**Kick-off: folding pliers multitool**

We need a pocket tool built around folding pliers. It is for people who repair things away from a workshop: fitters, campers, farm hands. They carry it every day and cannot bring a tool bag. Plan for 150,000 a year.

**Jobs.** Grip and bend; cut soft wire, and hard steel wire of 1.2 mm and 1,600 MPa; cut cleanly and cut rope; saw wood; file soft metal and hard steel; snip thread; open cans and crown caps (6 mm high); strip wire; drive slotted and H2 cross-recess screws, and the screws of eyeglasses; tie on a cord.

**Carrying**
- Shut, over everything that stands out: at most 110 mm long, 40 mm wide and 24 mm thick.
- At most 260 g.
- Nothing may open by itself in a pocket.

**Use**
- Pliers out: at least 140 mm long, so that they fill a hand, with jaws that open at least 20 mm at the tips.
- The main knife measures at least 65 mm from shoulder to tip.
- Knives, saw and file come out without unfolding the pliers, and the knives with one hand.
- Every blade and tool except the pliers locks open. Each lock lets go under one finger, with no more than 35 N.

**Loads**
- 300 N of squeeze on the pliers.
- 50 N on the edge or tip of any open blade or tool.
- 3 N m on the large screwdriver bit.

**Must fit.** The large bit must also fit an ordinary 6.35 mm hexagon socket, so that it can be used in other drivers.

**Environment.** Rain, sweat, mud and pocket lint. Owners will wipe and oil it now and then, no more.

Processes and suppliers are open.

The designer's answer:

**Four blades outside, the pliers inside**

The access rule settles the layout. If knives, saw and file lie in the same channels as the pliers, the user must unfold the pliers to reach them. So each handle gets a channel that opens toward the other handle, for half of the folded pliers and the short tools, and a pocket on each outer side for one long blade.

The thickness adds up from the middle. The channel is 8 mm inside, with two 1.2 mm walls. Each pocket is 2.7 mm, for a 2.3 mm blade between 0.2 mm washers, and each cover is 2 mm. That is 8 + 2.4 + 5.4 + 4 = 19.8 mm. The pivot heads stand 0.95 mm proud on each side, so the full figure is 21.7 mm against 24.

Along a handle the pivots are 86.8 mm apart, and the covers make the tool 100 mm long. The jaw tips reach 66 mm ahead of the handle pivots and the handles 92 mm behind them, so the open pliers are about 158 mm long.

**The squeeze decides the handle**

I put the 300 N at 60 mm behind the jaw pivot, which gives 18 N m. Something has to stop the unfolded handle against the jaw. The end of the channel's back does this, about 6 mm off the pivot, so it carries 18 N m / 6.1 mm = 3 kN. The flat of the back is 4.4 by 1.2 mm, so the pressure there is at most 3,000 / 5.3 = 570 MPa. An all-aluminium handle would be lighter, but 6061-T6 yields at about 275 MPa and would crush at this stop. The frame is therefore 420 stainless, hardened to 48 HRC. A closed bridge over the pivot carries the stop's load round the slots of the locks.

The covers carry little, so they can be aluminium. Each has about 2.5 cm³; four in steel would add some 50 g and take the tool from 235 to about 285 g, over the limit. They are 6061-T6, hard anodised black.

The jaw pivot pin sees 3 kN in double shear. One shear plane passes through its tapped end, where 7.4 mm² is left: 1,500 / 7.4 = 200 MPa.

**Pliers and wire**

Two like jaws lap at a 7 mm rivet, 15 mm ahead of the handle pivots. They swing 30 degrees, which opens the tips 2 × 51 × sin 15° = 26 mm. The hard-wire notch sits 10.7 mm from the rivet, so the leverage is 75 / 10.7 = 7 and the notch gets 2.1 kN. The 1.2 mm wire needs about 1.13 mm² × 1,040 MPa = 1.2 kN. The cutting edges are separate inserts at 55 HRC, screwed into pockets, so that worn edges can be replaced. The pocket's wall takes the cutting load.

A leaf spring in each handle bears on a lobe of the jaw's eye. One corner of the lobe draws the handle shut, the other draws it open.

**Locking the outer blades**

A separate lock plate beside each blade is the usual choice, but two more 1.2 mm plates would bring the tool to 24.1 mm. I cut each lock leaf out of the channel's wall instead, so that it takes no thickness. It is 31 mm long, 4.3 mm wide and 1.2 mm thick. Its tip stiffness is 3EI/L³ = 12 N/mm, and pressing it flat moves the tip 1.75 mm, so it takes 21 N at the tip and about 28 N where the thumb lands, 5 mm behind it. It bends most when its pip rides out of the shut blade's dimple, 1.8 mm at 28 mm from the root: 1.5 × 200,000 × 1.2 × 1.8 / 28² = 830 MPa.

The open blade's shoulder stops on the end of the steel flange that floors the pocket. With 50 N at the knife's tip that is 50 × 79.5 / 7 = 570 N on about 1.5 mm², or 380 MPa. The leaf wedges behind the heel on an 8 degree ramp, 0.85 mm deep, which takes up play.

**One lever for three tools**

The short tools swing on the tail pivots. A lock leaf for each would take 3.6 of the channel's 8 mm. One lever in the back of each handle locks them all: its tooth drops behind the tangs, shut or open. The upper channel holds a bit holder (5.4 mm), an opener (1.5 mm) and a cord ring (1 mm). The lower holds scissors (3 mm), a small bit holder (2.9 mm) and a flat screwdriver (2 mm). Both stacks come to 7.9 mm.

The longest tool, the scissors, puts 50 × 45 / 5 = 450 N on the tooth. The lever's 1.2 mm coiled pin is rated at about 0.9 kN in double shear.

**Making 150,000 a year**

- Frames come from a progressive die, which asks for 1.8 mm inside bends and reliefs at their ends.
- Covers are forged with 3 degrees of draft, then milled inside for the blade.
- Jaws are investment cast, since hub, teeth and tapered nose come in one piece. Hub step, pocket and holes are finished afterwards.
- Levers, bits, bit holders and the thumb half of the scissors are metal injection moulded, because their sections change in every direction.
- Blades, cutter inserts and flat tools are blanked and hardened, and all but the cord ring are ground. The file's plain face is plated last, with diamond grit held in nickel. The plain knife is laser cut: only about 1.6 mm of steel lies between its thumb hole and its spine, too little to punch in 2.3 mm stock. On the serrated knife the hole sits 1.6 mm lower, and can be punched.
- Pins, pivot screws and the larger rivets are headed; springs are 301 strip or flat wire; washers are phosphor bronze.

Bought in are the coiled lever pins, the spring rivets and the M2.5 × 5 insert screws.

**Putting it together**

First the jaws are riveted and their inserts screwed in, the scissors are joined, and the bits pushed into their holders. Each frame then gets its two springs on one rivet, its lever and pin, and its short tools on a guide rod. The frames go over the jaw tangs. Washers, blades and covers go on the near side, the four pivot pins push the rods out, and the far side is stacked on the pins and closed with the screws. Each pin is 0.4 mm shorter than its stack, so the screw's torque sets the blades' end play, and thread lock keeps it.

**Check against the brief**

- Shut size: met, 100 × 36.2 × 21.7 mm over knife spines and pivot heads.
- Mass: about 235 g by estimate, to be weighed.
- Pliers length and opening: met, 158 mm and 26 mm.
- Main knife: met, 73.7 mm.
- Access: met. The knives have thumb holes; saw and file have nail hooks.
- 300 N squeeze: to be tested. I estimate local peaks near 1,290 MPa at the corner under the frame's bridge, against a yield of about 1,350 MPa. This is the thinnest margin in the tool. Repeated squeezes could crack that corner, so its fatigue life has to be worked out before release, and its radius or the bridge enlarged if that falls short.
- Hard wire: met by calculation, to be tested for edge wear.
- 50 N on blades and tools: met by calculation on the edge side, except for the eyeglass bit's thin tips, which are to be tested. Pressed on its back, a knife loads the leaf with about 1.5 kN, and the ramp's hold when oily is to be tested.
- Locking open: every blade and short tool has a lock; the leaves' hold is to be tested. An open short tool keeps about 0.2 mm of play at the tooth.
- Lock release: about 28 N for leaves and 18 N for levers, to be tested.
- Staying shut: the short tools are locked. The long blades are held by the pip alone, which I estimate at 3 N on the saw's hook, and each handle by about 100 N mm from its spring, only some 1 N at the tail; to be tested in a pocket. A snag can pull harder than 1 N, so the shut handles need a firmer hold, from a stiffer handle spring or a catch.
- 3 N m on the large bit: to be tested, the 0.8 mm flat tip first.
- 6.35 mm socket: met at nominal size. The bit is a hexagon of 6.35 mm across flats, flattened to 3 mm, and its tolerance must lie wholly below 6.35 mm. The tool's own holder takes only flattened bits.
- Gripping, bending, soft wire, clean cuts, rope, wood, filing soft metal, thread, crown caps, cans, stripping, and slotted, H2 and eyeglass screws: sized for them, to be tried.
- Filing hard steel: met by hardness; the grit's wear is to be tested. Teeth of 420 reach only about 55 HRC and skate on steel as hard as themselves, so the file's plain face is plated with diamond grit. Diamond has some 8,000 HV, against about 830 HV for steel of 65 HRC. The layer is 0.1 mm thick and the bare face lies 0.2 + 0.2 = 0.4 mm off the frame's wall, so 0.3 mm stays free.
- Cord: met, by a ring with a 6 mm hole.
- Rain and sweat: to be tested. 420 can stain if it is put away wet.
- Mud and lint: not shown. Packed onto a heel's ramp or into a tang's notch, they can keep a lock from seating; both locks are to be tried dirty.
- Volume: the processes suit it; not costed.

I accept some trade-offs. A leaf's length matters greatly: 0.1 mm of scatter moves the lock depth by 0.1 / tan 8° = 0.7 mm, so the ramp grinding must be set to each lot of frames. No latch blocks the knives while the pliers are in use, and that one I can't accept: a fingertip between the handles can hook a thumb hole and draw the edge into the grip. That need is missed. Before release each handle needs a latch, still within the 24 mm, that keeps its long blades shut while the pliers are out. It has to take hold as the handle unfolds and let go as it folds. A longer lobe on the jaw's eye can't do this, because the handle's back and its spring lie in the lobe's way. What moves the latch, and where it holds both blades, has to be worked out within the 24 - 21.7 = 2.3 mm that are left. The model doesn't have this latch yet. The scissors open only 18 degrees. The plain knife at 55 HRC will need sharpening more often than a harder grade. A short tool may bring its neighbour out with it, and the neighbour must be pushed home before the lock drops.

design.py (build123d, millimetres) builds the pieces and their assembly, and ends with product, the parts list, where each made piece names the folder of its shop programs. Its other words: bodies: what moves as one, the first standing still; joins: how the copies of a body hold; joints: a tree, each at 0 in the pose drawn; after: joints that move first; stops: copies that meet at the end of a range; springs: their two ends; order: each copy with the way it comes from, and how far; show: about six seconds of the product at work; stands: false if it is held, hung or bolted down; bends: pressed aside as the other moves; limbs: a latch, tab or flap that bends as part of its piece; yearly: how many are made in a year; spec: the ratings, loads, sizes and flows of such a product. Part 1 of 2:

FILE: design.py
"""Folding pliers multitool with black aluminium scales.

The pieces of a handle are drawn about its jaw pivot, +X toward the nose and +Y toward its back; the inner tools about the
tail pivot, the jaws about their rivet. The lower handle is the upper one turned half a turn about the long axis.
An outline is a list of corners: (x, y), or (x, y, radius) if rounded.
"""
from math import asin, cos, degrees, pi, radians, sin, sqrt, tan

from build123d import *


# Pivots
HALF_SPAN, TAIL = 8.1, Vector(-86.8, -0.8)  # from the jaw pivot to the plane between the handles, and to the tail pivot
JAW_HEAD_D, TAIL_HEAD_D, HEAD_H = 7.2, 6.4, 1.4
RIM_PITCH, RIM_NOTCH_R, RIM_DEPTH = 0.75, 0.5, 0.16  # the toothed rims of the heads
PIVOT_D, PLAY, GROUND_PLAY, LEAD_IN = 4, 0.1, 0.04, 0.2
THREAD_D, THREAD_PITCH, SCREW_L, TAP_DEPTH, SOCKET_AF, SOCKET_DEPTH = 2.5, 0.45, 5, 6, 1.5, 0.9  # M2.5, for a 1.5 mm hexagon key (ISO 2936)
FOLD, SWING, GAPE, SNIP, LEVER_LIFT = 173, 180, 30, 18, 7.5  # travel in degrees

# The stack, from the middle of a handle outward
CHANNEL_W, FRAME_T, WASHER_T, BLADE_T, SCALE_T = 8, 1.2, 0.2, 2.3, 2
WASHER_D, SPACER_D = 7.5, 6
RECESS_DEPTH, PANEL_DEPTH = 0.45, 0.3
WALL_Z, POCKET_W = CHANNEL_W / 2 + FRAME_T, BLADE_T + 2 * WASHER_T
BLADE_Z, SCALE_Z = WALL_Z + POCKET_W / 2, WALL_Z + POCKET_W
SEAT_Z = SCALE_Z + SCALE_T - RECESS_DEPTH
PIN_L = 2 * SEAT_Z - 0.4  # shorter than the stack, so that the screw sets the blades' end play
PIN_MOUTH_D = 3.2  # the countersink takes the plain neck under the screw's head

# Scales
SCALE_EDGE = 0.15 - HALF_SPAN
SCALE = [(-92.7, 4.4, 6.2), (-92.7, SCALE_EDGE, 6.4), (7.8, SCALE_EDGE, 3.6), (6.8, 0.4, 19), (3, 6.7, 2), (-2.4, 6.7, 2),
         (-10.1, -3.1, 12), (-37.1, 7.8, 12), (-63, 7.2, 180)]
NAIL_NOTCH = [(-71.9, 6.4, 1.6), (-75.4, -1.3, 1.9), (-82.4, 5.4, 1.6)]
KNIFE_PANEL = [(-83.4, 3.2, 2), (-77, -4.3, 5), (-52, -5.6, 300), (-20.9, -5, 2.2), (-20.9, -1.2, 2.2), (-37, 5.3, 8), (-58, 5.4, 150)]
SAW_PANEL = [(-59.4, -4.6, 1), (-38, -5.2, 300), (-18.9, -5.2, 1.7), (-18.9, -2.1, 1.7), (-37.3, 4.9, 10), (-50, 5.1, 200), (-64.9, 4.5, 1.3)]
MEDAL_AT, MEDAL_D = (-67.8, -1.1), 8.9
DROP_R, DROP_APEX, DROP_TIP_R, DROP_ANGLE = 4.4, 9.1, 2.1, 27  # the drop-shaped recess round each head
SCOOP_AT, SCOOP_R, SCOOP_BEVEL = (-14.8, 8.8), 9.2, 1.6
EDGE_R, DRAFT = 1.1, 3
BOSS_X = -82  # the boss under the tail ends here

# Lock lever, its spring and the handle's spring
TANG_R, TANG_FLAT, TOOTH_ROOM = 5.6, 4.5, 0.2  # the tangs of the inner tools
LEVER_PIN, EAR_R = Vector(-75.4, 4.6), 1.8
LEVER_PIN_D, LEVER_PIN_L, PIN_GRIP, LEVER_PLAY = 1.2, 10, 0.04, 0.3
KEEL_Y, KEEL_FROM, KEEL_NOSE = LEVER_PIN.Y - EAR_R, -79.5, 2.4  # the lever's flat underside, 1.5 d below its pin, shuts the scissors as they are folded in
TOOTH_BACK, TOOTH_FRONT, TOOTH_TOP, TOOTH_LEAN = -0.5, 1.4, 7.3, 0.45  # about the tail pivot
PAD_FROM, PAD_TO, PAD_TOP, PAD_T, PAD_RISE = -70, -58, 8.3, 1.4, 4
RIBS, RIB_FROM, RIB_PITCH, RIB_GAP = 6, -68, 1.7, 0.9
PAD_STOP = (LEVER_PIN + (Vector(PAD_TO, PAD_TOP - PAD_T) - LEVER_PIN).rotate(Axis.Z, -LEVER_LIFT)).Y
SPRING_T, FULCRUM_X, SPRING_KNEE, SPRING_ANGLE, SPRING_R, RIVET_X, RIVET_D = 0.8, -9, -56, 13, 4, -30.8, 1.5
HANDLE_SPRING_FROM, HANDLE_SPRING_TO, HANDLE_SPRING_W = -35.5, 2.3, 7.2

# Frame
BACK_Y, BACK_FROM, BACK_TO, BEND_R, SLIT = 6.7, -55.5, -16.5, 1.8, 1.5
BRIDGE_FROM, BRIDGE_TO = -3.6, 2.5  # the channel closes again over the pivot, and its end stops the open jaw
UNDER_Y, BEND_Y, BACK_FLAT = BACK_Y - FRAME_T, BACK_Y - FRAME_T - BEND_R, CHANNEL_W - 2 * BEND_R
RELIEF_Y, LEAF_TOP = BEND_Y - FRAME_T, BEND_Y - SLIT  # the slit over the leaf is as wide as its punch
SHOULDER_X, FLANGE_FROM, FLANGE_Z = 5.8, -80, SCALE_Z - 0.15  # a flange floors each pocket, and its end stops the open blade
FLANGE_Y, FLOOR_Y = BEND_R + FRAME_T - HALF_SPAN, FRAME_T - HALF_SPAN
RULE_FROM, TICK_DEPTH, TICK_L, LONG_TICK_L = -78, 0.2, 0.8, 1.7
RULES = {1: (25.4 / 16, 4, 49), -1: (1, 5, 81)}  # on each flange: pitch, ticks to a long one, count
HEEL_D, HEEL_TILT, HEEL_ARM = 4.3, 8, 3.7  # a blade's heel leans so that it pushes along its leaf
HEEL_RAMP, LOCK_UP, LEAF_FREE = 8, 0.85, 1.55  # the leaf wedges on the ramp so far behind the blade's face; free, it would reach further
LEAF_ROOT, LEAF_KNEE, LEAF_LOW, LEAF_SLACK = -36, -9, -2.1, 0.04  # slack: what the leaf's end draws back as it springs out
PIP_AT, PIP_D, PIP_H, DETENT_BIAS, DIMPLE_DEPTH = Vector(-8, 1.05), 2.3, 0.4, 0.08, 0.5  # the detent of a shut blade
DIMPLE_AT = PIP_AT + Vector(0, DETENT_BIAS)  # off centre, so that the pip's flank draws the blade onto its kick


def on_heel(arm):
    """A point of the leaf's end, so far along the heel of the open blade."""
    return Vector(LEAF_SLACK - HEEL_D, arm).rotate(Axis.Z, HEEL_TILT)


def leaf_angle(x, reach):
    """How far the leaf stands out of its wall when, at x, it reaches so far behind the blade's face."""
    return degrees(asin((WASHER_T + reach) / (x - LEAF_ROOT)))


LEAF_TIP, LEAF_HIGH, _ = on_heel(HEEL_ARM)
LEAF_SET = leaf_angle(PIP_AT.X, -DETENT_BIAS)  # the leaf is drawn pressed back by the shut blade
LEAF_BACK, LEAF_LOCKED = leaf_angle(PIP_AT.X, -PIP_H - PLAY / 2) - LEAF_SET, leaf_angle(LEAF_TIP, LOCK_UP) - LEAF_SET
LEAF = [(LEAF_ROOT, LEAF_LOW), (LEAF_KNEE, LEAF_LOW, 6), on_heel(HEEL_ARM - 2), (LEAF_TIP, LEAF_HIGH, 0.2), (BACK_TO + 4.5, LEAF_HIGH, 2),
        (BACK_TO + 1, LEAF_TOP, 3), (LEAF_ROOT, LEAF_TOP)]
SLIT_ENDS = [(LEAF_ROOT, LEAF_LOW - SLIT, 8), (LEAF_ROOT - 4.5, LEAF_LOW, 0.5), (LEAF_ROOT, LEAF_LOW),
             (LEAF_ROOT, LEAF_TOP), (LEAF_ROOT - 0.8, LEAF_TOP, 0.7), (LEAF_ROOT - 0.8, BEND_Y)]  # the slits run out round, behind the leaf's root
WALL = [(-92.2, -HALF_SPAN, 6.6), (FLANGE_FROM - SLIT, -HALF_SPAN, 0.6), (FLANGE_FROM - SLIT, FLANGE_Y + FRAME_T, 0.7), (FLANGE_FROM, FLANGE_Y + FRAME_T, 0.7),
        (FLANGE_FROM, FLANGE_Y), (SHOULDER_X, FLANGE_Y), (SHOULDER_X, 1.4, 4), (BRIDGE_TO, 2.9, 1.2), (BRIDGE_TO, BEND_Y), (BRIDGE_FROM, BEND_Y),
        (-2.85, 1.2, 2), (BRIDGE_FROM, LEAF_LOW - SLIT, 3.5), *SLIT_ENDS,
        (BACK_FROM, BEND_Y), (BACK_FROM, RELIEF_Y, 0.7), (BACK_FROM - SLIT, RELIEF_Y, 0.7),
        (BACK_FROM - SLIT, PAD_STOP, 0.3), (-69, PAD_STOP, 4), (-73, 5.4, 4), (-83, 5.4, 2), (-85.2, 6.2), (-87.8, 5.6), (-92.2, 3.2, 4)]

# Long blades
BLADE_TANG_R = 5.7
KICK = [(-8.3, FLOOR_Y, 0.5), (-5.5, FLOOR_Y, 1), (-2, -5)]  # lies on the flange when shut
KICK_EDGE, KICK_GRIND = [(-10.5, FLOOR_Y), (-2.5, FLOOR_Y)], (-0.45, 52)  # chamfered to clear the flange's bend and to take the pip on
NOTCH_Y, KNIFE_TOP = 5.3, 10
KNIFE_BACK = [(-SHOULDER_X, 7.5, 0.2), (-13.4, 9.1, 6), (-30.8, KNIFE_TOP, 4)]
THUMB_HOLE = [(-29.4, 8.3, 0.9), (-29.4, 5.7, 1.2), (-22, 3.1, 14), (-12.7, 3.1, 2.1), (-12.7, 7.4, 2.1)]
KNIFE_EDGE = [(-79.5, 2.2), (-67, -4.6, 42), (-15, -4.6, 40), (-9, -3.9)]
KNIFE_GRINDS = ((0.2, 4), (0.02, 20))  # half the thickness at the edge, and the angle: flat grind, then cutting edge
SHEEPSFOOT, SERRATED_EDGE, SERRATED_GRIND = [(-66, 4.6, 16)], [(-78, -4.5), (-10, -4.5)], (-0.19, 25)  # sharpened from one side
SERRATIONS, SERRATION_PITCH, SERRATION_R, SERRATION_DEPTH, SERRATED_HOLE_DROP = 13, 4.2, 2.6, 0.6, 1.6
SAW_SPINE, SAW_PLUNGE_X = [(-SHOULDER_X, 7.8, 0.2), (-77, 6.3, 1.2)], -12
NAIL_HOOK = [(-77, 4.4, 0.4), (-75.8, 3.9, 0.6), (-76.2, 2.6, 0.6), (-78.3, 2.6, 1), (-79.5, -1.5, 0.5)]
SAW_T, SAW_TAPER, SAW_TEETH, SAW_PITCH, SAW_FROM, SAW_SLOPE = 1.9, 1, 18, 3.5, Vector(-14, -5.6), 3.6
SAW_FLANK, SAW_RAKE, SAW_GULLET, SAW_GRIND = 2.2, 8, 1.4, (-0.95, 60)  # the teeth are bevelled from left and right in turn
FILE_FROM, FILE_RELIEF, FILE_DEPTH = -24, 22, 0.38  # the steep face of each tooth looks toward the tip, so that it cuts on the push
FILE_CUTS, SPINE_PITCH, SPINE_TEETH = ((20, 1.05, 46), (-35, 2.4, 20)), 1, 50  # slant, pitch and count of the face's two cuts
GRIT_T, GRIT = 0.1, [(FILE_FROM, -4.7), (FILE_FROM, 6.8), (-74, 5.7), (-74, -1.6)]  # diamond plating on the plain face, toward the wall

# Pliers
EYE, EYE_R, EYE_T, PAD_R, SHOULDER_H = Vector(15, HALF_SPAN), BEND_Y, CHANNEL_W - PLAY, 3.4, 7.2  # the eye turns inside the channel's bends
CAM_CORNER = Vector(1.9, UNDER_Y - 2 * SPRING_T)  # the handle's spring bears on one corner of the eye's lobe when shut, on the other when open
JAW_T = 7.2  # thinner than its eye, so that the leaves can give way
JAW_L, TIP_T, TAPER_FROM, HUB_R, HUB_ROOM, HEEL_ANGLE, HEEL_R = 51, 3, -19, 8.5, 8.8, 100, 10.5
NOSE_BLEND, TANG_BLEND = 0.8, 1.2  # where nose and tang leave the hub, the nose on the side that the grip stretches, the tang on the other
ROOM_FLARE, ROOM_R = 28, 0.3  # at this angle the step round the hub leaves its circle, to end clear of the tang's blend; its foot is round
JAW_BACK = [(-JAW_L, -1.7, 0.6), (-31, -5.6, 20), (-22, -8.4, 20), (-12, -10.8, 20)]
GRIP_FROM, GRIP_TO, GRIP_DEPTH, GRIP_TOOTH, NOSE_PITCH, NOSE_GROOVE, WIRE_ROOM = -18, -30, 2.9, 0.6, 2, 0.4, -1.3
FACET_AT, FACET_SLOPE = (-JAW_L, -1.5, 1), 0.28  # the back of the nose is chamfered
JAW_RIVET_D, JAW_RIVET_HEAD, CRIMP_AT, CRIMP_R = 7, 9, (10.8, 0), 1.3
INSERT_FROM, INSERT_TO, INSERT_BACK, INSERT_LAP, INSERT_T, INSERT_R = -17.3, -8.9, -7.4, 0.6, 2, 1.8
INSERT_SCREW, INSERT_GRIND = (-13.1, -3.8), (0.05, 50)
WIRE_NOTCH_X, WIRE_NOTCH_R, WIRE_NOTCH_LAP = -10.7, 0.9, 0.1  # the floors of the hard-wire notches pass each other too
SEAT_X, SEAT_R = INSERT_FROM - 0.05, 1.6  # the insert's pocket

# Inner tools
TOOL_T, DRIVER_T, RING_T, TOOL_BACK, TOOL_TOP = 1.5, 2, 1, -7, KEEL_Y - TAIL.Y - 0.3
LIP_Y, LIP_T, NICK_L = -7.2, 0.9, 1.6


def nick(x, roof):
    """An undercut for the fingernail, behind a lip that ends at x on the tool's back."""
    return [(x - NICK_L, roof, 0.4), (x - NICK_L, LIP_Y + LIP_T, 0.4), (x, LIP_Y + LIP_T, 0.3), (x, LIP_Y, 0.4)]


OPENER_EDGE, OPENER_GRIND = [(23, 0.7), (33.5, -2.4)], (0.05 - TOOL_T / 2, 35)
STRIPPER, STRIPPER_GRIND = [(8.4, TOOL_BACK, 0.6), (10.5, -2.8, 0.4), (12.6, TOOL_BACK, 0.6)], (OPENER_GRIND[0], 45)  # sharpened from one side
OPENER = [(7, TOOL_TOP, 3), (14, TOOL_TOP, 6), (18, 4.3, 8), (27, 4, 10), *OPENER_EDGE[::-1], (18, 1, 2), (17.6, -5.3, 1.2), (20.3, -5.6, 0.3), (20.2, LIP_Y, 0.8),
          *STRIPPER[::-1]]  # claw, stripper notch and lifter for a crown cap 6 high (DIN 6099)
DRIVER_EDGE, DRIVER_GRIND = [(33, -2.2), (33, 2.6)], (0.4, 5)  # a flat tip 4.8 by 0.8
DRIVER = [(7, TOOL_TOP, 3), (18, TOOL_TOP, 10), (24, 2.6, 10), *DRIVER_EDGE[::-1], (24, -2.2, 3), *nick(22.5, -4.8)]
RING, RING_AT, RING_D = [(7, TOOL_TOP, 3), (17, TOOL_TOP, 4.9), (17, TOOL_BACK, 4.9)], (12, (TOOL_TOP + TOOL_BACK) / 2), 6  # pushed out with a thin tool
BIT = dict(af=6.35, t=3, length=25, tip=6.5, blade=4.8, flat=0.8, point=2.2, wing=0.64, core=1.45, dent=3,
           floor=4.2, mouth=20.6, holder=5.4, nick=20.4)  # 1/4 inch hexagon (ISO 1173), flattened; cross for ISO 4757 H2
SMALL_BIT = dict(af=2.6, t=1.5, length=18, tip=4.5, blade=1.6, flat=0.28, point=0.6, wing=0.28, core=0.55, dent=2,
                 floor=15, mouth=28, holder=2.9, nick=18)  # eyeglass tips, for slots of 0.3 and ISO 4757 H0
FLUTE_TAPER = 5.75  # the flutes of a cross rise from the core at its point as those of ISO 4757 do
BIT_Y, BIT_FIT, CROSS_CONE, BARB, ARM_L, ARM_T, ARM_GAP, MOUTH_WALL = -0.9, 0.05, 26.5, 0.35, 10, 0.65, 1, 0.9

# Scissors
SCISSOR_PIVOT, SCISSOR_RIVET_D, SCISSOR_RIVET_HEAD, RIVET_STEP = Vector(26, -0.2), 2.5, 3.7, 0.25  # the rivet's shoulder keeps the joint free
FIXED_EDGE, THUMB_EDGE, SCISSOR_GRIND = [(30, -0.4), (45, 1.8)], [(45, 2.1), (30, 0.3)], (0.05, 60)
SET_FROM, SCISSOR_SET = 31, 0.5  # from here the fixed blade is bent toward the other by so many degrees; drawn pressed flat
FIXED_HALF = [(5.3, 4.2, 1), (7.6, -0.8, 2), (14, -0.8, 3), (21, 3.6, 3), (36, 3.2, 20), (45, 2.6, 0.3), *FIXED_EDGE[::-1], (28.6, -4, 2), *nick(26.5, -4.8)]
STRIP_T, STRIP_W, HAIRPIN_R, HAIRPIN_NECK, HAIRPIN_L = 0.8, 1.4, 3.6, 55, 18.6  # flat wire, its eye round the spacer
SPRING_SEAT = Vector(HAIRPIN_L, HAIRPIN_R * (2 * cos(radians(HAIRPIN_NECK)) - 1) + STRIP_T / 2)  # where its end lifts the thumb half
THUMB_TOP, THUMB_FROM, THUMB_TO = KEEL_Y - TAIL.Y - 0.05, 7.2, 14.5
THUMB_PAD = [(THUMB_FROM, THUMB_TOP, 0.8), (THUMB_FROM, 1.7, 0.8), (THUMB_TO, 1.3), (THUMB_TO, 3.2)]
THUMB_HALF = [*THUMB_PAD[2:][::-1], SPRING_SEAT, (19.3, 0.8), (19.6, -0.6), (22.6, -3.6, 0.5), (25, -4.2, 2), (34, -2.4, 20), (45, 1.3, 0.3), *THUMB_EDGE,
              (28.6, 3.5, 2)]
PEG_REACH, PEG_ANGLE, PEG_D, PEG_H, PEG_PLAY = 5.4, 185, 2, 0.9, 0.2
PEGS = SCISSOR_PIVOT + Vector(PEG_REACH, 0).rotate(Axis.Z, PEG_ANGLE), Vector(HAIRPIN_L - 1.6, -HAIRPIN_R - (STRIP_T + PEG_D) / 2)  # stop, and seat of the spring


class Outline(BaseSketchObject):
    """A face through the corners of an outline."""

    def __init__(self, corners, rotation=0, mode=Mode.ADD):
        points = [Vector(*tuple(c)[:2]) for c in corners]
        face = Face(Wire.make_polygon(points))
        for point, corner in zip(points, corners):
            if isinstance(corner, tuple) and len(corner) == 3:
                face = face.fillet_2d(corner[2], [face.vertices().sort_by_distance(point)[0]])
        super().__init__(face if face.normal_at().Z > 0 else -face, rotation, None, mode)


def polar(r, angle):
    return Vector(r, 0).rotate(Axis.Z, angle)


def route(corners, before=0, after=0):
    """An open line through corners, run on past its ends."""
    points = [Vector(c[:2]) for c in corners]
    points[0] += (points[0] - points[1]).normalized() * before
    points[-1] += (points[-1] - points[-2]).normalized() * after
    radii = [c[2] if len(c) == 3 else 0 for c in corners[1:-1]]
    with BuildLine(mode=Mode.PRIVATE) as line:
        FilletPolyline(points, radius=radii) if any(radii) else Polyline(points)
    return line.wire()


def bevel(edge, grind, side=1):
    """What is ground off along an edge. The metal lies to its left, and rises from a height at an angle; side -1 is the underside."""
    z, slope, up = grind[0], tan(radians(grind[1])), Vector(0, 0, side)
    left, width = Vector(0, 0, 1).cross(edge % 0), (BLADE_T / 2 + 1 - z) / slope
    low, high = edge @ 0 - left + up * (z - slope), edge @ 0 + left * width + up * (z + width * slope)
    return Solid.sweep(Face(Wire.make_polygon([low, high, high + up, edge @ 0 - left + up * (z + width * slope + 1)])), edge)


# ---- Scales

def scale_forging(notched, boss=POCKET_W):
    """The plate stands on z = 0; under it lies the metal for the boss."""
    touch = 90 - degrees(asin(DROP_R / DROP_APEX))
    with BuildPart() as forging:
        with BuildSketch() as plan:
            Outline(SCALE + NAIL_NOTCH if notched else SCALE)
        extrude(amount=SCALE_T)
        fillet(forging.edges().group_by(Axis.Z)[-1], EDGE_R)
        extrude(plan.sketch, -boss, taper=DRAFT)
        with BuildSketch(Plane.XY.offset(SCALE_T)):
            Outline(SAW_PANEL if notched else KNIFE_PANEL)
        extrude(amount=-PANEL_DEPTH, taper=45, mode=Mode.SUBTRACT)
        with BuildSketch(Plane.XY.offset(SCALE_T)):
            with Locations(Location((0, 0), 180 + DROP_ANGLE), Location(TAIL, -DROP_ANGLE)):
                Circle(DROP_R)
                Outline([polar(DROP_R, -touch), (DROP_APEX, 0, DROP_TIP_R), polar(DROP_R, touch)])
        extrude(amount=-RECESS_DEPTH, taper=40, mode=Mode.SUBTRACT)
        if notched:
            with Locations((*MEDAL_AT, SCALE_T)):
                Cone(MEDAL_D / 2 - PANEL_DEPTH, MEDAL_D / 2 + PANEL_DEPTH, 2 * PANEL_DEPTH, mode=Mode.SUBTRACT)
        else:
            with Locations((*SCOOP_AT, SCALE_T)):
                Cone(SCOOP_R, SCOOP_R + 2 * SCOOP_BEVEL, 2 * SCOOP_BEVEL, mode=Mode.SUBTRACT)
    return forging.part


def scale_piece(notched):
    with BuildPart() as piece:
        add(scale_forging(notched))
        with Locations((BOSS_X, 0)):  # the blade's pocket
            Box(100, 30, POCKET_W, align=(Align.MIN, Align.CENTER, Align.MAX), mode=Mode.SUBTRACT)
        with Locations((0, 0), TAIL):
            Hole((PIVOT_D + PLAY) / 2)
    return piece.part


def make_knife_scale():
    return scale_piece(False)


def make_saw_scale():
    return mirror(scale_piece(True), Plane.XY)

# ---- Frame and lock lever

def tooth(room=0, back_room=0):
    """The lever's tooth about the tail pivot, or with room round it a slot that takes it."""
    back, front, floor = TOOTH_BACK - back_room, TOOTH_FRONT + room, TANG_FLAT - room
    return [(back, floor), (front, floor), (front, TOOTH_TOP, 0.4), (back - TOOTH_LEAN, TOOTH_TOP, 0.7)]


def frame_wall():
    with BuildSketch() as wall:
        Outline(WALL)
        with Locations(LEVER_PIN):
            Circle(EAR_R)
        with Locations(TAIL):  # the slot backs the tooth, but lets it bear on the tangs
            Outline([corner[:2] for corner in tooth(TOOTH_ROOM, TOOTH_ROOM)], mode=Mode.SUBTRACT)
    return wall.sketch

def lock_leaf():
    with BuildPart() as leaf:
        with BuildSketch(Plane.XY.offset(CHANNEL_W / 2)):
            Outline(LEAF)
        extrude(amount=FRAME_T)
        for z, mode in ((WALL_Z, Mode.ADD), (CHANNEL_W / 2, Mode.SUBTRACT)):  # the pip, pushed up from a pit
            with Locations(PIP_AT + Vector(0, 0, z + PIP_H / 2)):
                Cone(PIP_D / 2, PIP_D / 2 - PIP_H, PIP_H, mode=mode)
    return leaf.part


def make_frame():
    inside = Plane.XY.offset(CHANNEL_W / 2)
    with BuildPart() as frame:
        extrude(inside * frame_wall(), FRAME_T)
        add(lock_leaf().rotate(Axis((LEAF_ROOT, 0, CHANNEL_W / 2), (0, -1, 0)), LEAF_SET))
        with BuildSketch(Plane.YZ.offset(FLANGE_FROM)):
            Outline([(FLANGE_Y, CHANNEL_W / 2), (FLANGE_Y, FLANGE_Z), (-HALF_SPAN, FLANGE_Z), (-HALF_SPAN, CHANNEL_W / 2)])
            with Locations((FLANGE_Y, WALL_Z + BEND_R + 1)):
                SlotCenterToCenter(2, 2 * (BEND_R + FRAME_T), rotation=90, mode=Mode.INTERSECT)
                SlotCenterToCenter(2, 2 * BEND_R, rotation=90, mode=Mode.SUBTRACT)
        extrude(amount=SHOULDER_X - FLANGE_FROM)
        mirror(about=Plane.XY)
        with BuildSketch(Plane.YZ.offset(BACK_FROM)):
            with Locations((BEND_Y, 0)):
                SlotCenterToCenter(BACK_FLAT, 2 * (BEND_R + FRAME_T), rotation=90)
                SlotCenterToCenter(BACK_FLAT, 2 * BEND_R, rotation=90, mode=Mode.SUBTRACT)
            split(bisect_by=Plane.YZ.offset(BEND_Y))
        extrude(amount=BRIDGE_TO - BACK_FROM)
        with Locations(*[(BACK_TO, BEND_Y, side * (BACK_FLAT / 2 + 2)) for side in (1, -1)]):  # the bends are cut away where the thumb presses the leaves
            Box(BRIDGE_FROM - BACK_TO, 4, 4, align=(Align.MIN, Align.MIN, Align.CENTER), mode=Mode.SUBTRACT)
        with Locations((0, 0), TAIL):
            Hole(PIVOT_D / 2)
        with Locations(LEVER_PIN):
            Hole((LEVER_PIN_D + PLAY) / 2)
        with Locations(Location((RIVET_X, BACK_Y), (-90, 0, 0))):
            Hole((RIVET_D + PLAY) / 2, FRAME_T)
        for side, (pitch, group, count) in RULES.items():  # each flange has a short rule of its own
            for step, length in ((1, TICK_L), (group, LONG_TICK_L)):
                with BuildSketch(Plane.XY.offset(side * FLANGE_Z)):
                    with Locations(*[(RULE_FROM + k * pitch, TICK_DEPTH - HALF_SPAN - 0.4) for k in range(0, count, step)]):
                        RegularPolygon(0.4, 3, rotation=90)
                extrude(amount=-side * length, mode=Mode.SUBTRACT)
    return frame.part


def on_lever(x, below=0):
    """A point on the lever's sloping top, or below it."""
    return x, PAD_TOP - (PAD_TO - x) * tan(radians(PAD_RISE)) - below


def lever_blank():
    root, under, keel = TAIL.X + TOOTH_FRONT, TAIL.Y + TANG_R + TOOTH_ROOM, Vector(LEVER_PIN.X + EAR_R * tan(radians(LEVER_LIFT / 2)), KEEL_Y)
    with BuildPart() as lever:
        with BuildSketch():  # the beam, between the walls
            Outline([(root, under), (KEEL_FROM - 1.5, under, 1), (KEEL_FROM, KEEL_Y, 0.5), keel, keel + polar(KEEL_NOSE, LEVER_LIFT),
                     on_lever(PAD_FROM, PAD_T), on_lever(PAD_FROM), on_lever(root - 0.5)])
        extrude(amount=CHANNEL_W / 2 - LEVER_PLAY, both=True)
        with BuildSketch():  # tooth and ribbed pad, which reach over the walls
            with Locations(TAIL):
                Outline(tooth())
            Outline([on_lever(PAD_TO, PAD_T), (PAD_TO, PAD_TOP, 0.6), on_lever(PAD_FROM), on_lever(PAD_FROM, PAD_T)])
            with Locations(*[on_lever(RIB_FROM + k * RIB_PITCH, -0.1) for k in range(RIBS)]):
                Circle(RIB_GAP / 2, mode=Mode.SUBTRACT)
        extrude(amount=WALL_Z - LEVER_PLAY, both=True)
    return lever.part


def make_lock_lever():
    with BuildPart() as lever:
        add(lever_blank())
        with Locations(LEVER_PIN):
            Hole(LEVER_PIN_D / 2)
    return lever.part


SPRING_LEG = (on_lever(SPRING_KNEE, PAD_T)[1] - UNDER_Y) * cos(radians(PAD_RISE)) / sin(radians(SPRING_ANGLE + PAD_RISE))  # ends under the pad


def make_lever_spring():  # drawn pressed down by the pad
    tip, low = Vector(SPRING_KNEE, UNDER_Y) + polar(SPRING_LEG, 180 - SPRING_ANGLE), UNDER_Y - SPRING_T
    with BuildPart() as spring:
        with BuildSketch():
            Outline([(FULCRUM_X, UNDER_Y), (SPRING_KNEE, UNDER_Y, SPRING_R), tip, tip + polar(SPRING_T, -90 - SPRING_ANGLE),
                     (SPRING_KNEE - SPRING_T * tan(radians(SPRING_ANGLE / 2)), low, SPRING_R + SPRING_T), (FULCRUM_X, low)])
        extrude(amount=BACK_FLAT / 2, both=True)
        with Locations(Location((RIVET_X, UNDER_Y), (-90, 0, 0))):
            Hole((RIVET_D + PLAY) / 2)
    return spring.part


def handle_spring_blank():
    with BuildSketch() as blank:
        Outline([(HANDLE_SPRING_FROM, 0), (HANDLE_SPRING_FROM, HANDLE_SPRING_W / 2), (FULCRUM_X + 1, HANDLE_SPRING_W / 2),
                 (HANDLE_SPRING_TO, BACK_FLAT / 2), (HANDLE_SPRING_TO, 0)])
        mirror(about=Plane.XZ)
        with Locations((RIVET_X, 0)):
            Circle((RIVET_D + PLAY) / 2, mode=Mode.SUBTRACT)
    return blank.sketch


def make_handle_spring():  # bends over the lever spring's end, and its tail backs that spring past the rivet; drawn pressed flat by the jaw
    return extrude(Plane.XZ.offset(-CAM_CORNER.Y) * handle_spring_blank(), -SPRING_T)


# ---- Pins, screws, rivets and washers

def turned(profile):
    with BuildPart() as piece:
        with BuildSketch(Plane.XZ):
            Outline(profile)
        revolve()
    return piece.part


def pin_profile(head_d, play):
    r = (PIVOT_D - play) / 2
    return [(0, -PIN_L), (r - LEAD_IN / 2, -PIN_L), (r, LEAD_IN - PIN_L), (r, 0), (head_d / 2, 0), (head_d / 2, HEAD_H), (0, HEAD_H)]


def rim_notches(head_d):
    count = round(pi * head_d / RIM_PITCH)
    return [polar(head_d / 2 + RIM_NOTCH_R - RIM_DEPTH, 360 * k / count) for k in range(count)]


def pivot_pin(head_d, play):
    with BuildPart() as pin:
        add(turned(pin_profile(head_d, play)))
        with Locations(*rim_notches(head_d)):
            Hole(RIM_NOTCH_R)
        with Locations(Location((0, 0, -PIN_L), (180, 0, 0))):
            CounterSinkHole(THREAD_D / 2, PIN_MOUTH_D / 2, TAP_DEPTH, counter_sink_angle=90)
    return pin.part


def make_jaw_pin():
    return pivot_pin(JAW_HEAD_D, GROUND_PLAY)


def make_tail_pin():
    return pivot_pin(TAIL_HEAD_D, PLAY)


def screw_head(head_d):
    return [(THREAD_D / 2, 0), (head_d / 2, 0), (head_d / 2, HEAD_H, HEAD_H - 0.3), (0, HEAD_H)]


def button_screw(head_d):
    with BuildPart() as screw:
        add(turned([(0, -SCREW_L), (THREAD_D / 2 - LEAD_IN, -SCREW_L), (THREAD_D / 2, LEAD_IN - SCREW_L), *screw_head(head_d)]))
        with BuildSketch(Plane.XY.offset(HEAD_H)):
            RegularPolygon(SOCKET_AF / 2, 6, major_radius=False)
        extrude(amount=-SOCKET_DEPTH, mode=Mode.SUBTRACT)
    return screw.part


def make_pivot_screw():
    return button_screw(TAIL_HEAD_D)


def make_insert_screw():  # ISO 7380 M2.5 x 5
    return button_screw(4.7)


def rivet_profile(hole_d, head_d, length, step=0):
    """A rivet as set, flush in two countersinks; a step widens its lower half."""
    r, end = (hole_d - PLAY) / 2, length / 2
    shoulder = [(r + step, 0), (r, 0)] if step else []
    return [(0, -end), (head_d / 2 + step, -end), (r + step, head_d / 2 - r - end), *shoulder, (r, end + r - head_d / 2), (head_d / 2, end), (0, end)]


def make_jaw_rivet():
    return turned(rivet_profile(JAW_RIVET_D, JAW_RIVET_HEAD, JAW_T))


def make_scissor_rivet():
    return turned(rivet_profile(SCISSOR_RIVET_D, SCISSOR_RIVET_HEAD, 2 * TOOL_T, RIVET_STEP))


def make_spring_rivet():
    grip, r, rim, head = FRAME_T + 2 * SPRING_T, RIVET_D / 2, 1.3, 0.9
    return turned([(0, head), (rim, head, 0.85), (rim, 0), (r, 0), (r, -grip), (rim, -grip), (rim, -grip - head, 0.85), (0, -grip - head)])


def ring(outside, inside, length):
    with BuildPart() as piece:
        Cylinder(outside / 2, length)
        Hole(inside / 2)
    return piece.part


def make_blade_washer():
    return ring(WASHER_D, PIVOT_D + PLAY, WASHER_T)


def make_spacer():
    return ring(SPACER_D, PIVOT_D, TOOL_T)


def make_lever_pin():  # ISO 8750, as squeezed into the lever and without its coils
    return ring(LEVER_PIN_D + PIN_GRIP, 0.7, LEVER_PIN_L)


# ---- Long blades

def blade_blank(corners):
    """All four share a tang: a round for the leaf to ride on, a flat heel for it to spring behind, a shoulder and a kick."""
    with BuildSketch() as blank:
        Circle(BLADE_TANG_R)
        split(bisect_by=Plane(polar(HEEL_D + 0.3, HEEL_TILT), z_dir=polar(-1, HEEL_TILT)))
        Outline([(0, 0), (0, BLADE_TANG_R), (-SHOULDER_X, NOTCH_Y, 0.5), *corners, *KICK])
    return blank.sketch


def heel_ramp(side):
    """side: 1 for a blade whose wall lies toward -Z, -1 for the others."""
    return Plane(Rot(0, 0, HEEL_TILT) * Pos(HEEL_D, 0, side * (LOCK_UP - BLADE_T / 2)) * Rot(0, 90 + side * HEEL_RAMP, 0))


def long_blade(blank, side):
    with BuildPart() as blade:
        extrude(blank, BLADE_T / 2, both=True)
        split(bisect_by=heel_ramp(side), keep=Keep.BOTTOM)
        Hole(PIVOT_D / 2)
        with Locations(Plane(DIMPLE_AT - Vector(0, 0, side * BLADE_T / 2), z_dir=(0, 0, -side))):
            Hole(PIP_D / 2, DIMPLE_DEPTH)
        add(bevel(route(KICK_EDGE), KICK_GRIND, -side), mode=Mode.SUBTRACT)
    return blade.part


def make_knife():
    with BuildPart() as knife:
        with BuildSketch() as blank:
            add(blade_blank(KNIFE_BACK + KNIFE_EDGE))
            Outline(THUMB_HOLE, mode=Mode.SUBTRACT)
        add(long_blade(blank.sketch, 1))
        for grind in KNIFE_GRINDS:
            add([bevel(route(KNIFE_EDGE, before=4), grind, side) for side in (1, -1)], mode=Mode.SUBTRACT)
    return knife.part


def scallops():
    heel_x, edge_y = SERRATED_EDGE[-1]
    return [(heel_x - (k + 1) * SERRATION_PITCH, edge_y + SERRATION_DEPTH - SERRATION_R) for k in range(SERRATIONS)]


def serrated_blank():
    with BuildSketch() as blank:
        add(blade_blank(KNIFE_BACK + SHEEPSFOOT + SERRATED_EDGE))
        with Locations((0, -SERRATED_HOLE_DROP)):
            Outline(THUMB_HOLE, mode=Mode.SUBTRACT)
        with Locations(*scallops()):
            Circle(SERRATION_R, mode=Mode.SUBTRACT)
    return blank.sketch


def make_serrated_knife():
    edge, z, flare = route(SERRATED_EDGE, before=2), SERRATED_GRIND[0], 1 / tan(radians(SERRATED_GRIND[1]))
    with BuildPart() as knife:
        add(long_blade(serrated_blank(), 1))
        add([bevel(edge, KNIFE_GRINDS[0], side) for side in (1, -1)] + [bevel(edge, SERRATED_GRIND)], mode=Mode.SUBTRACT)
        with Locations(*[(x, y, z) for x, y in scallops()]):
            Cone(SERRATION_R - flare, SERRATION_R + flare, 2, mode=Mode.SUBTRACT)
    return knife.part


def saw_flanks(count=SAW_TEETH):
    """The cutting face of each tooth, from its point to the gullet."""
    tips = [SAW_FROM + polar(k * SAW_PITCH, 180 - SAW_SLOPE) for k in range(count, 0, -1)]
    return [[tuple(p)[:2] for p in (tip, tip + polar(SAW_FLANK, 90 - SAW_SLOPE - SAW_RAKE))] for tip in tips]


def saw_blank(count=SAW_TEETH):
    floor = polar(SAW_GULLET, -SAW_SLOPE - SAW_RAKE)
    teeth = [p for tip, (x, y) in saw_flanks(count) for p in (tip, (x, y, 0.6), (x + floor.X, y + floor.Y, 1))]
    return blade_blank([*SAW_SPINE, *NAIL_HOOK, *teeth, SAW_FROM, SAW_FROM + Vector(4, 0)])


def thinned(blank, taper=0):
    """Saw and file are ground thinner than their tangs."""
    with BuildPart() as blade:
        add(long_blade(blank, -1))
        with Locations(*[Rot(-side * taper, 0, 0) * Pos(SAW_PLUNGE_X, 0, side * (SAW_T + 1) / 2) for side in (1, -1)]):
            Box(80, 30, 1, align=(Align.MAX, Align.CENTER, Align.CENTER), mode=Mode.SUBTRACT)
    return blade.part


def make_saw():  # cuts on the pull with two rows of points; its spine is thinner than its teeth, so that it clears the kerf
    with BuildPart() as saw:
        add(thinned(saw_blank(), SAW_TAPER))
        add([bevel(route(flank, before=1), SAW_GRIND, (-1) ** k) for k, flank in enumerate(saw_flanks())], mode=Mode.SUBTRACT)
    return saw.part


def file_cuts():
    """For each row of teeth: the root of its first groove, with Y along it and Z square to its relief; the step to the next, and the count."""
    spine, root = route(SAW_SPINE), Pos(0, 0, -FILE_DEPTH) * Rot(0, FILE_RELIEF, 0)
    start = spine.position_at(-SHOULDER_X - FILE_FROM, PositionMode.LENGTH)
    return [*[(Pos(FILE_FROM, 0, -SAW_T / 2) * Rot(180, 0, -slant) * root, Vector(-pitch, 0), count) for slant, pitch, count in FILE_CUTS],
            (Plane(start, -(spine % 0), (spine % 0).rotate(Axis.Z, -90)).location * root, spine % 0 * SPINE_PITCH, SPINE_TEETH)]


def make_file():
    with BuildPart() as file:
        add(thinned(saw_blank(0)))
        with BuildSketch(Plane.XY.offset(SAW_T / 2)):
            Outline(GRIT)
        extrude(amount=GRIT_T)
        for groove, step, count in file_cuts():
            with Locations(*[Pos(step * k) * groove for k in range(count)]):
                Box(1.5, 24, 1, align=(Align.MAX, Align.CENTER, Align.MIN), mode=Mode.SUBTRACT)
    return file.part


# ---- Pliers

def hub_room(floor):
    """What each jaw gives up for the other's hub."""
    with BuildPart() as room:
        with BuildSketch(Plane.XY.offset(floor)):
            Circle(HUB_ROOM)
            Rectangle(HUB_ROOM, HUB_ROOM, rotation=ROOM_FLARE - 90, align=Align.MIN)
        extrude(amount=JAW_T)
        fillet(room.edges().group_by(Axis.Z)[0], ROOM_R)
    return room.part

def jaw_casting(stock=0):
    root, shoulder = (EYE + Vector(BRIDGE_TO, y).rotate(Axis.Z, -FOLD) for y in (0, SHOULDER_H))
    top, count = EYE.Y + EYE_R, GRIP_FROM - GRIP_TO
    grip = [(GRIP_FROM - k, GRIP_TOOTH * (k % 2) - GRIP_DEPTH * sin(pi * (k + 2) / (count + 2))) for k in range(1, count)]
    nose = [p for x in range(GRIP_TO - NOSE_PITCH, 1 - JAW_L, -NOSE_PITCH) for p in ((x + NOSE_GROOVE, 0), (x, -NOSE_GROOVE), (x - NOSE_GROOVE, 0))]
    shut = [Vector(0, EYE_R), CAM_CORNER * 4 - Vector(0, 3 * EYE_R)]
    opened = [Vector(-p.X, p.Y).rotate(Axis.Z, -FOLD) for p in shut]
    with BuildPart() as jaw:
        with BuildSketch() as plan:
            with Locations(EYE):  # the lobe, between a flat for each end of the handle's swing
                Circle(CAM_CORNER.length)
                Outline(shut + opened[::-1], mode=Mode.INTERSECT)
                Circle(EYE_R)
            Circle(HUB_R)
            Outline([(0, 0), (HUB_R - 1, shoulder.Y), shoulder, root, EYE, (EYE.X, top), (EYE.X - 3.5, top, 5), polar(HEEL_R, HEEL_ANGLE - GAPE)])
            fillet(plan.vertices().sort_by_distance((root + shoulder) / 2)[0], 0.5)
            Outline([(0, 0), (1 - HUB_R, WIRE_ROOM), (GRIP_FROM, WIRE_ROOM), *grip, (GRIP_TO, 0), *nose, (-JAW_L, 0), *JAW_BACK, polar(HEEL_R, -HEEL_ANGLE)])
            fillet(plan.vertices().sort_by_distance((-HUB_R, WIRE_ROOM))[0], NOSE_BLEND)
            fillet(plan.vertices().sort_by_distance((HUB_R, shoulder.Y))[0], TANG_BLEND)
            with Locations(CRIMP_AT):
                Circle(CRIMP_R, mode=Mode.SUBTRACT)
        extrude(amount=JAW_T / 2, both=True)
        with Locations(EYE):
            Cylinder(PAD_R, EYE_T)
        with BuildSketch(Plane.XZ):
            Outline([(TAPER_FROM, JAW_T / 2), (-JAW_L, TIP_T / 2), (-JAW_L, JAW_T / 2)])
            mirror(about=Plane.XZ)
        extrude(amount=HEEL_R + 1, both=True, mode=Mode.SUBTRACT)
        for side in (1, -1):
            split(bisect_by=Plane((*FACET_AT[:2], side * FACET_AT[2]), z_dir=(FACET_SLOPE, 1, -side)))
        add(hub_room(stock), mode=Mode.SUBTRACT)
        with BuildSketch(Plane.XY.offset(stock)):  # the insert's pocket
            Outline([(0, 0), (SEAT_X + stock, 0), (SEAT_X + stock, INSERT_BACK + stock, SEAT_R), (0, INSERT_BACK + stock)])
        extrude(amount=JAW_T, mode=Mode.SUBTRACT)
    return jaw.part


def make_jaw():
    with BuildPart() as jaw:
        add(jaw_casting())
        with Locations(Location((0, 0, -JAW_T / 2), (180, 0, 0))):
            CounterSinkHole(JAW_RIVET_D / 2, JAW_RIVET_HEAD / 2, counter_sink_angle=90)
        with Locations(EYE):
            Hole((PIVOT_D + PLAY) / 2)
        with Locations(INSERT_SCREW):
            Hole(THREAD_D / 2)
    return jaw.part


INSERT_EDGE = [(INSERT_TO, INSERT_LAP), (INSERT_FROM, INSERT_LAP)]


def insert_blank():
    with BuildSketch() as blank:
        Outline([*INSERT_EDGE, (INSERT_FROM, INSERT_BACK, INSERT_R), (INSERT_TO, INSERT_BACK, INSERT_R)])
        with Locations((WIRE_NOTCH_X, WIRE_NOTCH_LAP + WIRE_NOTCH_R)):
            Circle(WIRE_NOTCH_R, mode=Mode.SUBTRACT)
        with Locations(INSERT_SCREW):
            Circle(THREAD_D / 2 + PLAY, mode=Mode.SUBTRACT)
    return blank.sketch

def make_cutter_insert():
    with BuildPart() as insert:
        extrude(insert_blank(), INSERT_T)
        add(bevel(route(INSERT_EDGE, 1, 1), INSERT_GRIND), mode=Mode.SUBTRACT)
    return insert.part


# ---- Inner tools

def tool_blank(corners):
    """All share a tang: a step that the lever's tooth holds shut, a round for it to ride on, and a lock notch whose tall flank is the stop."""
    with BuildSketch() as blank:
        Circle(TANG_R)
        Outline([(TOOTH_BACK, TANG_FLAT), (TANG_R, TANG_FLAT), (TANG_R, TOOTH_TOP), (TOOTH_BACK - TOOTH_LEAN, TOOTH_TOP)], mode=Mode.SUBTRACT)
        Outline([(0, TOOL_BACK), (0, TANG_FLAT), (3, TANG_FLAT), *corners])
        Outline(tooth(TOOTH_ROOM, 0), rotation=SWING, mode=Mode.SUBTRACT)
        Circle(PIVOT_D / 2, mode=Mode.SUBTRACT)
    return blank.sketch


def make_opener():
    with BuildPart() as opener:
        extrude(tool_blank(OPENER), TOOL_T / 2, both=True)
        add([bevel(route(OPENER_EDGE, after=2), OPENER_GRIND), bevel(route(STRIPPER, 1, 1), STRIPPER_GRIND)], mode=Mode.SUBTRACT)
    return opener.part


def make_screwdriver():
    with BuildPart() as driver:
        extrude(tool_blank(DRIVER), DRIVER_T / 2, both=True)
        add([bevel(route(DRIVER_EDGE, 2, 2), DRIVER_GRIND, side) for side in (1, -1)], mode=Mode.SUBTRACT)
    return driver.part


def make_lanyard_ring():
    with BuildPart() as eye:
        extrude(tool_blank(RING), RING_T / 2, both=True)
        with Locations(RING_AT):
            Hole(RING_D / 2)
    return eye.part


def bit_sizes(bit):
    """Half the width over its corners, and where its middle lies in the holder."""
    return bit["af"] / 2 / cos(radians(30)), bit["floor"] + bit["length"] / 2


def flat_hexagon(bit, start, length, fit=0):
    with BuildPart() as prism:
        with BuildSketch(Plane.YZ.offset(start)):
            RegularPolygon(bit["af"] / 2 + fit, 6, major_radius=False)
            Rectangle(2 * bit["af"], bit["t"] + 2 * fit, mode=Mode.INTERSECT)
        extrude(amount=length)
    return prism.part


def cross_flutes(bit):
    """Four flutes leave the wings and a core between them; they rise gently as far as the screw's recess reaches, then run out."""
    r, wing, rise = bit_sizes(bit)[0], bit["wing"] / 2, tan(radians(FLUTE_TAPER)) / sqrt(2)
    root, deep, point = bit["core"] / sqrt(2) - wing, bit["tip"] / 2 - 0.5, Vector(bit["length"] / 2, 0, 0)
    gentle, run_out = Vector(-1, rise, rise) * deep, Vector(-deep, rise * deep, bit["t"] / 2 - wing - rise * deep)
    with BuildPart() as flutes:
        for start, step in ((point, gentle), (point + gentle, run_out)):
            with BuildSketch(Plane(start, x_dir=(0, 1, 0), z_dir=(1, 0, 0))):
                Outline([(wing, root), (root, wing), (r, wing), (r, r), (wing, r)])
            extrude(amount=step.length, dir=step.normalized())
        mirror(about=Plane.XY)
        mirror(about=Plane.XZ)
    return flutes.part


def bit_piece(bit):
    """A flat tip toward -X, a cross tip toward +X, and dents for the holder's barb, whichever end goes in."""
    r, end, half, face = bit_sizes(bit)[0], bit["length"] / 2, bit["blade"] / 2, bit["t"] / 2
    shank, point, slope = end - bit["tip"], bit["point"] / 2, tan(radians(CROSS_CONE))
    dents = [p for x in (-bit["dent"], bit["dent"]) for p in ((x - 1, r), (x, r - BARB - 0.1), (x + 1, r))]
    with BuildPart() as piece:
        add(flat_hexagon(bit, -end, 2 * end))
        with BuildSketch():
            Outline([(-end, 0), (-end, half), (-shank - 2, half), (-shank, r), *dents, (shank, r),
                     (shank + 1.5, half), (end - (half - point) / slope, half), (end, point), (end, 0)])
            mirror(about=Plane.XZ)
        extrude(amount=r, both=True, mode=Mode.INTERSECT)
        with BuildSketch(Plane.XZ):
            Outline([(-end, bit["flat"] / 2), (-shank, face), (-end, face)])
            Outline([(end, point), (end - (face - point) / slope, face), (end, face)])
            mirror(about=Plane.XZ)
        extrude(amount=r, both=True, mode=Mode.SUBTRACT)
        add(cross_flutes(bit), mode=Mode.SUBTRACT)
    return piece.part


def make_bit():
    return bit_piece(BIT)


def make_small_bit():
    return bit_piece(SMALL_BIT)


def holder_socket(bit, past=0):
    r, middle = bit_sizes(bit)
    with BuildPart() as socket:
        with Locations((0, BIT_Y)):
            add(flat_hexagon(bit, bit["floor"], bit["mouth"] - bit["floor"] + past, BIT_FIT))
        with Locations((middle - bit["dent"] + 1, BIT_Y + r - ARM_GAP)):
            Box(30, 3, 9, align=(Align.MAX, Align.MIN, Align.CENTER), mode=Mode.SUBTRACT)
    return socket.part


def holder_piece(bit):
    """A slot frees a spring arm along the socket, and its barb drops into the bit's rear dent. The mouth stays a closed ring, for the torque."""
    r, middle = bit_sizes(bit)
    dent, top, low = middle - bit["dent"], BIT_Y + r, BIT_Y - r - MOUTH_WALL
    root, tip, under, floor = dent - ARM_L, dent + 1, top + BIT_FIT, top - ARM_GAP
    with BuildPart() as holder:
        with BuildSketch():
            add(tool_blank([(root + 1, under + ARM_T), (tip, under + ARM_T), (tip + ARM_GAP, top + MOUTH_WALL), (bit["mouth"], top + MOUTH_WALL, 0.4),
                            (bit["mouth"], low, 0.4), *nick(bit["nick"], low)]))
            Outline([(root, under, 0.5), (dent - 1.4, under), (dent, top - BARB), (tip, under), (tip, under + 2), (tip + ARM_GAP, under + 2),
                     (tip + ARM_GAP, floor, 0.6), (root, floor, 0.5)], mode=Mode.SUBTRACT)
        extrude(amount=bit["holder"] / 2, both=True)
        add(holder_socket(bit), mode=Mode.SUBTRACT)
    return holder.part


def make_bit_holder():
    return holder_piece(BIT)


def make_small_bit_holder():
    return holder_piece(SMALL_BIT)


def make_fixed_scissor():
    with BuildPart() as half:
        extrude(tool_blank(FIXED_HALF), -TOOL_T)
        with Locations(*[peg + Vector(0, 0, PEG_H / 2) for peg in PEGS]):  # each pushed up from a pit
            Cylinder(PEG_D / 2, PEG_H)
            with Locations((0, 0, -TOOL_T)):
                Cylinder(PEG_D / 2, PEG_H, mode=Mode.SUBTRACT)
        with Locations(Location(SCISSOR_PIVOT - Vector(0, 0, TOOL_T), (180, 0, 0))):
            CounterSinkHole(SCISSOR_RIVET_D / 2 + RIVET_STEP, SCISSOR_RIVET_HEAD / 2 + RIVET_STEP, counter_sink_angle=90)
        add(bevel(route(FIXED_EDGE, after=2), SCISSOR_GRIND, -1), mode=Mode.SUBTRACT)
    return half.part


def thumb_moulding(stock=0):
    short = degrees(PEG_PLAY / PEG_REACH)
    with BuildPart() as half:
        with BuildSketch(Plane.XY.offset(-stock)):
            Outline(THUMB_HALF)
            with Locations(SCISSOR_PIVOT):  # the peg meets the ends of this notch, shut and open
                SlotArc(Edge.make_circle(PEG_REACH, start_angle=PEG_ANGLE + short, end_angle=PEG_ANGLE + SNIP - short), PEG_D + 2 * PEG_PLAY, mode=Mode.SUBTRACT)
        extrude(amount=TOOL_T + stock)
        with BuildSketch(Plane.XY.offset(TOOL_T)):  # the pad reaches over the fixed half
            Outline(THUMB_PAD)
        extrude(amount=PLAY - 2 * TOOL_T)
    return half.part


def make_thumb_scissor():  # its pad is moulded on, as the strip won't bend so tightly
    with BuildPart() as half:
        add(thumb_moulding())
        with Locations(SCISSOR_PIVOT + Vector(0, 0, TOOL_T)):
            CounterSinkHole(SCISSOR_RIVET_D / 2, SCISSOR_RIVET_HEAD / 2, counter_sink_angle=90)
        add(bevel(route(THUMB_EDGE, before=2), SCISSOR_GRIND), mode=Mode.SUBTRACT)
    return half.part


def make_scissor_spring():  # its neck is narrower than the spacer, so the tail pin keeps it; drawn pressed shut
    with BuildPart() as spring:
        with BuildLine() as wire:
            leg = Line((HAIRPIN_L, -HAIRPIN_R), (0, -HAIRPIN_R))
            eye = JernArc(leg @ 1, leg % 1, HAIRPIN_R, -180 - HAIRPIN_NECK)
            neck = JernArc(eye @ 1, eye % 1, HAIRPIN_R, HAIRPIN_NECK)
            Line(neck @ 1, (HAIRPIN_L, (neck @ 1).Y))
        with BuildSketch(Plane.YZ.offset(HAIRPIN_L)):
            with Locations((-HAIRPIN_R, 0)):
                Rectangle(STRIP_T, STRIP_W)
        sweep(path=wire.wire())
    return spring.part


# ---- Assembly

MID_Z = HALF_SPAN + KNIFE_TOP
UPPER, LOWER = HANDLES = Pos(0, 0, MID_Z + HALF_SPAN) * Rot(90, 0, 0), Pos(0, 0, MID_Z - HALF_SPAN) * Rot(-90, 0, 0)
JAWS = [handle * Pos(-EYE) for handle in HANDLES]
HOLDER = UPPER * Pos(TAIL) * Pos(0, 0, (BIT["holder"] - EYE_T) / 2)
SCISSORS = LOWER * Pos(TAIL) * Pos(0, 0, TOOL_T - EYE_T / 2)
SMALL_HOLDER = SCISSORS * Pos(0, 0, TOOL_T + SMALL_BIT["holder"] / 2)


def facing(place, y):
    """On the axis of a pivot at that depth, pointing away from the tool."""
    return Pos(place.position.X, y, place.position.Z) * Rot(90 if y < 0 else -90, 0, 0)
